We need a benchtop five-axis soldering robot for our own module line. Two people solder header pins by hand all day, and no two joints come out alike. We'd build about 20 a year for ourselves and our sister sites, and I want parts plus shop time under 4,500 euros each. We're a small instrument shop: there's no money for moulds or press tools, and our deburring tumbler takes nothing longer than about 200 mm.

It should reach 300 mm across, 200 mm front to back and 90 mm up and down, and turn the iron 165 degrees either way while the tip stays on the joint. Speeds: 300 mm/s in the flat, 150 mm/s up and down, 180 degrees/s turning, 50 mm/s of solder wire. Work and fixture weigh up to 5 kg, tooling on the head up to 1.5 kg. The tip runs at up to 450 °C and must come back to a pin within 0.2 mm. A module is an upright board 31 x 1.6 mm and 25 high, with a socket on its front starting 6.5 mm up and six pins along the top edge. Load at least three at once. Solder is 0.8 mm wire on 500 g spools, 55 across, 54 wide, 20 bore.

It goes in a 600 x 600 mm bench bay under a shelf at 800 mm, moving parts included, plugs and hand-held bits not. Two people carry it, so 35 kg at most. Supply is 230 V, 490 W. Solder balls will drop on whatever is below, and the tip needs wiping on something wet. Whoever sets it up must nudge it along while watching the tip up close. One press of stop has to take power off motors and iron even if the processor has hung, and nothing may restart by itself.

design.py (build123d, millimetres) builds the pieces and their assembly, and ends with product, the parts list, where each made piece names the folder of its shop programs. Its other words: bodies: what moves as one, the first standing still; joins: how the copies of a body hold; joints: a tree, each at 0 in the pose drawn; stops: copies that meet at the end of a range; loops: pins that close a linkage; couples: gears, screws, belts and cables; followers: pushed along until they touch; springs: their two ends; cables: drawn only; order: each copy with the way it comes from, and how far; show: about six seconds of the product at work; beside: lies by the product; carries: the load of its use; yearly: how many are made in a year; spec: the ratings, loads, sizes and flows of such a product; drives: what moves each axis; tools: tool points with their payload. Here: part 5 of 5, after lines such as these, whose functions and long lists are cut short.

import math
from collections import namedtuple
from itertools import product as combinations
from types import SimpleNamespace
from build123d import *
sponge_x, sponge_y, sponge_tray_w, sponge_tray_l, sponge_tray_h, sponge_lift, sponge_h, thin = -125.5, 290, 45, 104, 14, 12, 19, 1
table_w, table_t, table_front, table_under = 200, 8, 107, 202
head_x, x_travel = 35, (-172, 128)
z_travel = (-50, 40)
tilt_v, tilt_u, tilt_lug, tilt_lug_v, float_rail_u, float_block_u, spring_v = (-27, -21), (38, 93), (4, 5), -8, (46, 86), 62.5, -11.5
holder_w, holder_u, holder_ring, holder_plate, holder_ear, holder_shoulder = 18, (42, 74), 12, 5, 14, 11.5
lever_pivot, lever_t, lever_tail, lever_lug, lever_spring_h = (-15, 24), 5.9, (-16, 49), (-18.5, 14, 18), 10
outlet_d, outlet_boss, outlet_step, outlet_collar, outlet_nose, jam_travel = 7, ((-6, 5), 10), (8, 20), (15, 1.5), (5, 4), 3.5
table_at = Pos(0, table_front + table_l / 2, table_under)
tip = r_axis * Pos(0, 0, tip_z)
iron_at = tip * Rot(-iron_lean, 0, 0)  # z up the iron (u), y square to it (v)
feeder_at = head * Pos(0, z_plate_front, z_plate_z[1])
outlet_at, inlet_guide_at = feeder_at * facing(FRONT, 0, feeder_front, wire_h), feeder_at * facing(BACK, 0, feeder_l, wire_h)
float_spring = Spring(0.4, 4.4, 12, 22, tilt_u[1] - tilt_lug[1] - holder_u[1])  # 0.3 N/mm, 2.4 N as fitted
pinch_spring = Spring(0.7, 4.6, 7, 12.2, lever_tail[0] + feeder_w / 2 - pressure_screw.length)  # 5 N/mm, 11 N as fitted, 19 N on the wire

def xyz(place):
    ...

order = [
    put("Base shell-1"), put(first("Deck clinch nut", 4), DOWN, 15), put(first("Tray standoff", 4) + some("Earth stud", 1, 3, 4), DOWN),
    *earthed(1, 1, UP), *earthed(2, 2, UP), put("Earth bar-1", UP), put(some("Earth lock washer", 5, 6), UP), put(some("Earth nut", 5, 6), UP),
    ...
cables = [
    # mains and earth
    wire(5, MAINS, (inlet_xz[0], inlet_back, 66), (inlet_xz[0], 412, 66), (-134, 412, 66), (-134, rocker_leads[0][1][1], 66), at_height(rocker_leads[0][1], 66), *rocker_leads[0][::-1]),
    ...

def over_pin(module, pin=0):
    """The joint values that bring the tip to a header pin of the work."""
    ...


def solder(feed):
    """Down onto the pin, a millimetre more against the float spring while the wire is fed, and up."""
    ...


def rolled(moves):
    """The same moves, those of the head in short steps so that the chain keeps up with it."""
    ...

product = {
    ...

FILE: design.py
    "springs": [{"copy": "Float spring-1", "from": ["tilt", xyz(iron_at * Pos(0, spring_v, holder_u[1] + float_spring.fitted))], "to": ["iron", xyz(iron_at * Pos(0, spring_v, holder_u[1]))]},
                {"copy": "Pinch spring-1", "from": ["head", xyz(feeder_at * Pos(lever_tail[0] - pinch_spring.fitted, lever_tail[1], lever_spring_h))], "to": ["pinch lever", xyz(feeder_at * Pos(*lever_tail, lever_spring_h))]},
                {"copy": "Jam spring-1", "from": ["head", xyz(outlet_at * Pos(0, 0, -outlet_boss[1]))], "to": ["outlet", xyz(outlet_at * Pos(0, 0, -outlet_step[1]))]}],
    # rated: what the stepper gives at the stated speed, after its belt or screw; peak: what it holds
    "drives": [{"joint": "x", "by": ["Belt motor-1", "Belt motor shaft-1"], "rated": 90, "peak": 185, "speed": 300},
               {"joint": "y", "by": ["Belt motor-2", "Belt motor shaft-2"], "rated": 90, "peak": 185, "speed": 300},
               {"joint": "z", "by": ["Z motor-1", "Z motor shaft-1"], "rated": 120, "peak": 280, "speed": 150, "brake": True},
               {"joint": "r", "by": ["R motor-1", "R motor shaft-1"], "rated": 0.35, "peak": 0.5, "speed": 180},
               {"joint": "feed", "by": ["Feed motor-1", "Feed motor shaft-1"], "rated": 0.2, "peak": 0.3, "speed": 370}],
    # the head's rating is for tooling that hangs on it; it is stated at the tip
    "tools": [{"on": "Iron tip-1", "at": xyz(tip), "payload_kg": 1.5}, {"on": "Table-1", "at": xyz(table_at * Pos(0, 0, table_t)), "payload_kg": 5}],
    "carries": [{"on": ["Table-1"], "newtons": 50}],
    "cables": cables,
    "order": order,
    "beside": ["Dross dish-1"],
    "show": rolled([{"move": {"z": z_travel[1]}, "seconds": 0.5},
                    {"move": {**over_pin(2, 2.5), "r": 90}, "seconds": 1}, *solder(90),
                    {"move": {**over_pin(0, 2.5), "r": -90}, "seconds": 1}, *solder(180),
                    {"move": {"x": sponge_x - head_x, "y": 0, "r": 0}, "seconds": 0.8}, {"move": {"z": z_travel[0]}, "seconds": 0.6}, {"move": {"z": 0}, "seconds": 0.4}, {"move": {"x": 0}, "seconds": 0.7}]),
    "spec": {"grams": 29000,
             "volts": 230, "watts": 490, "hot": {"Iron tip-1": 450}},
}
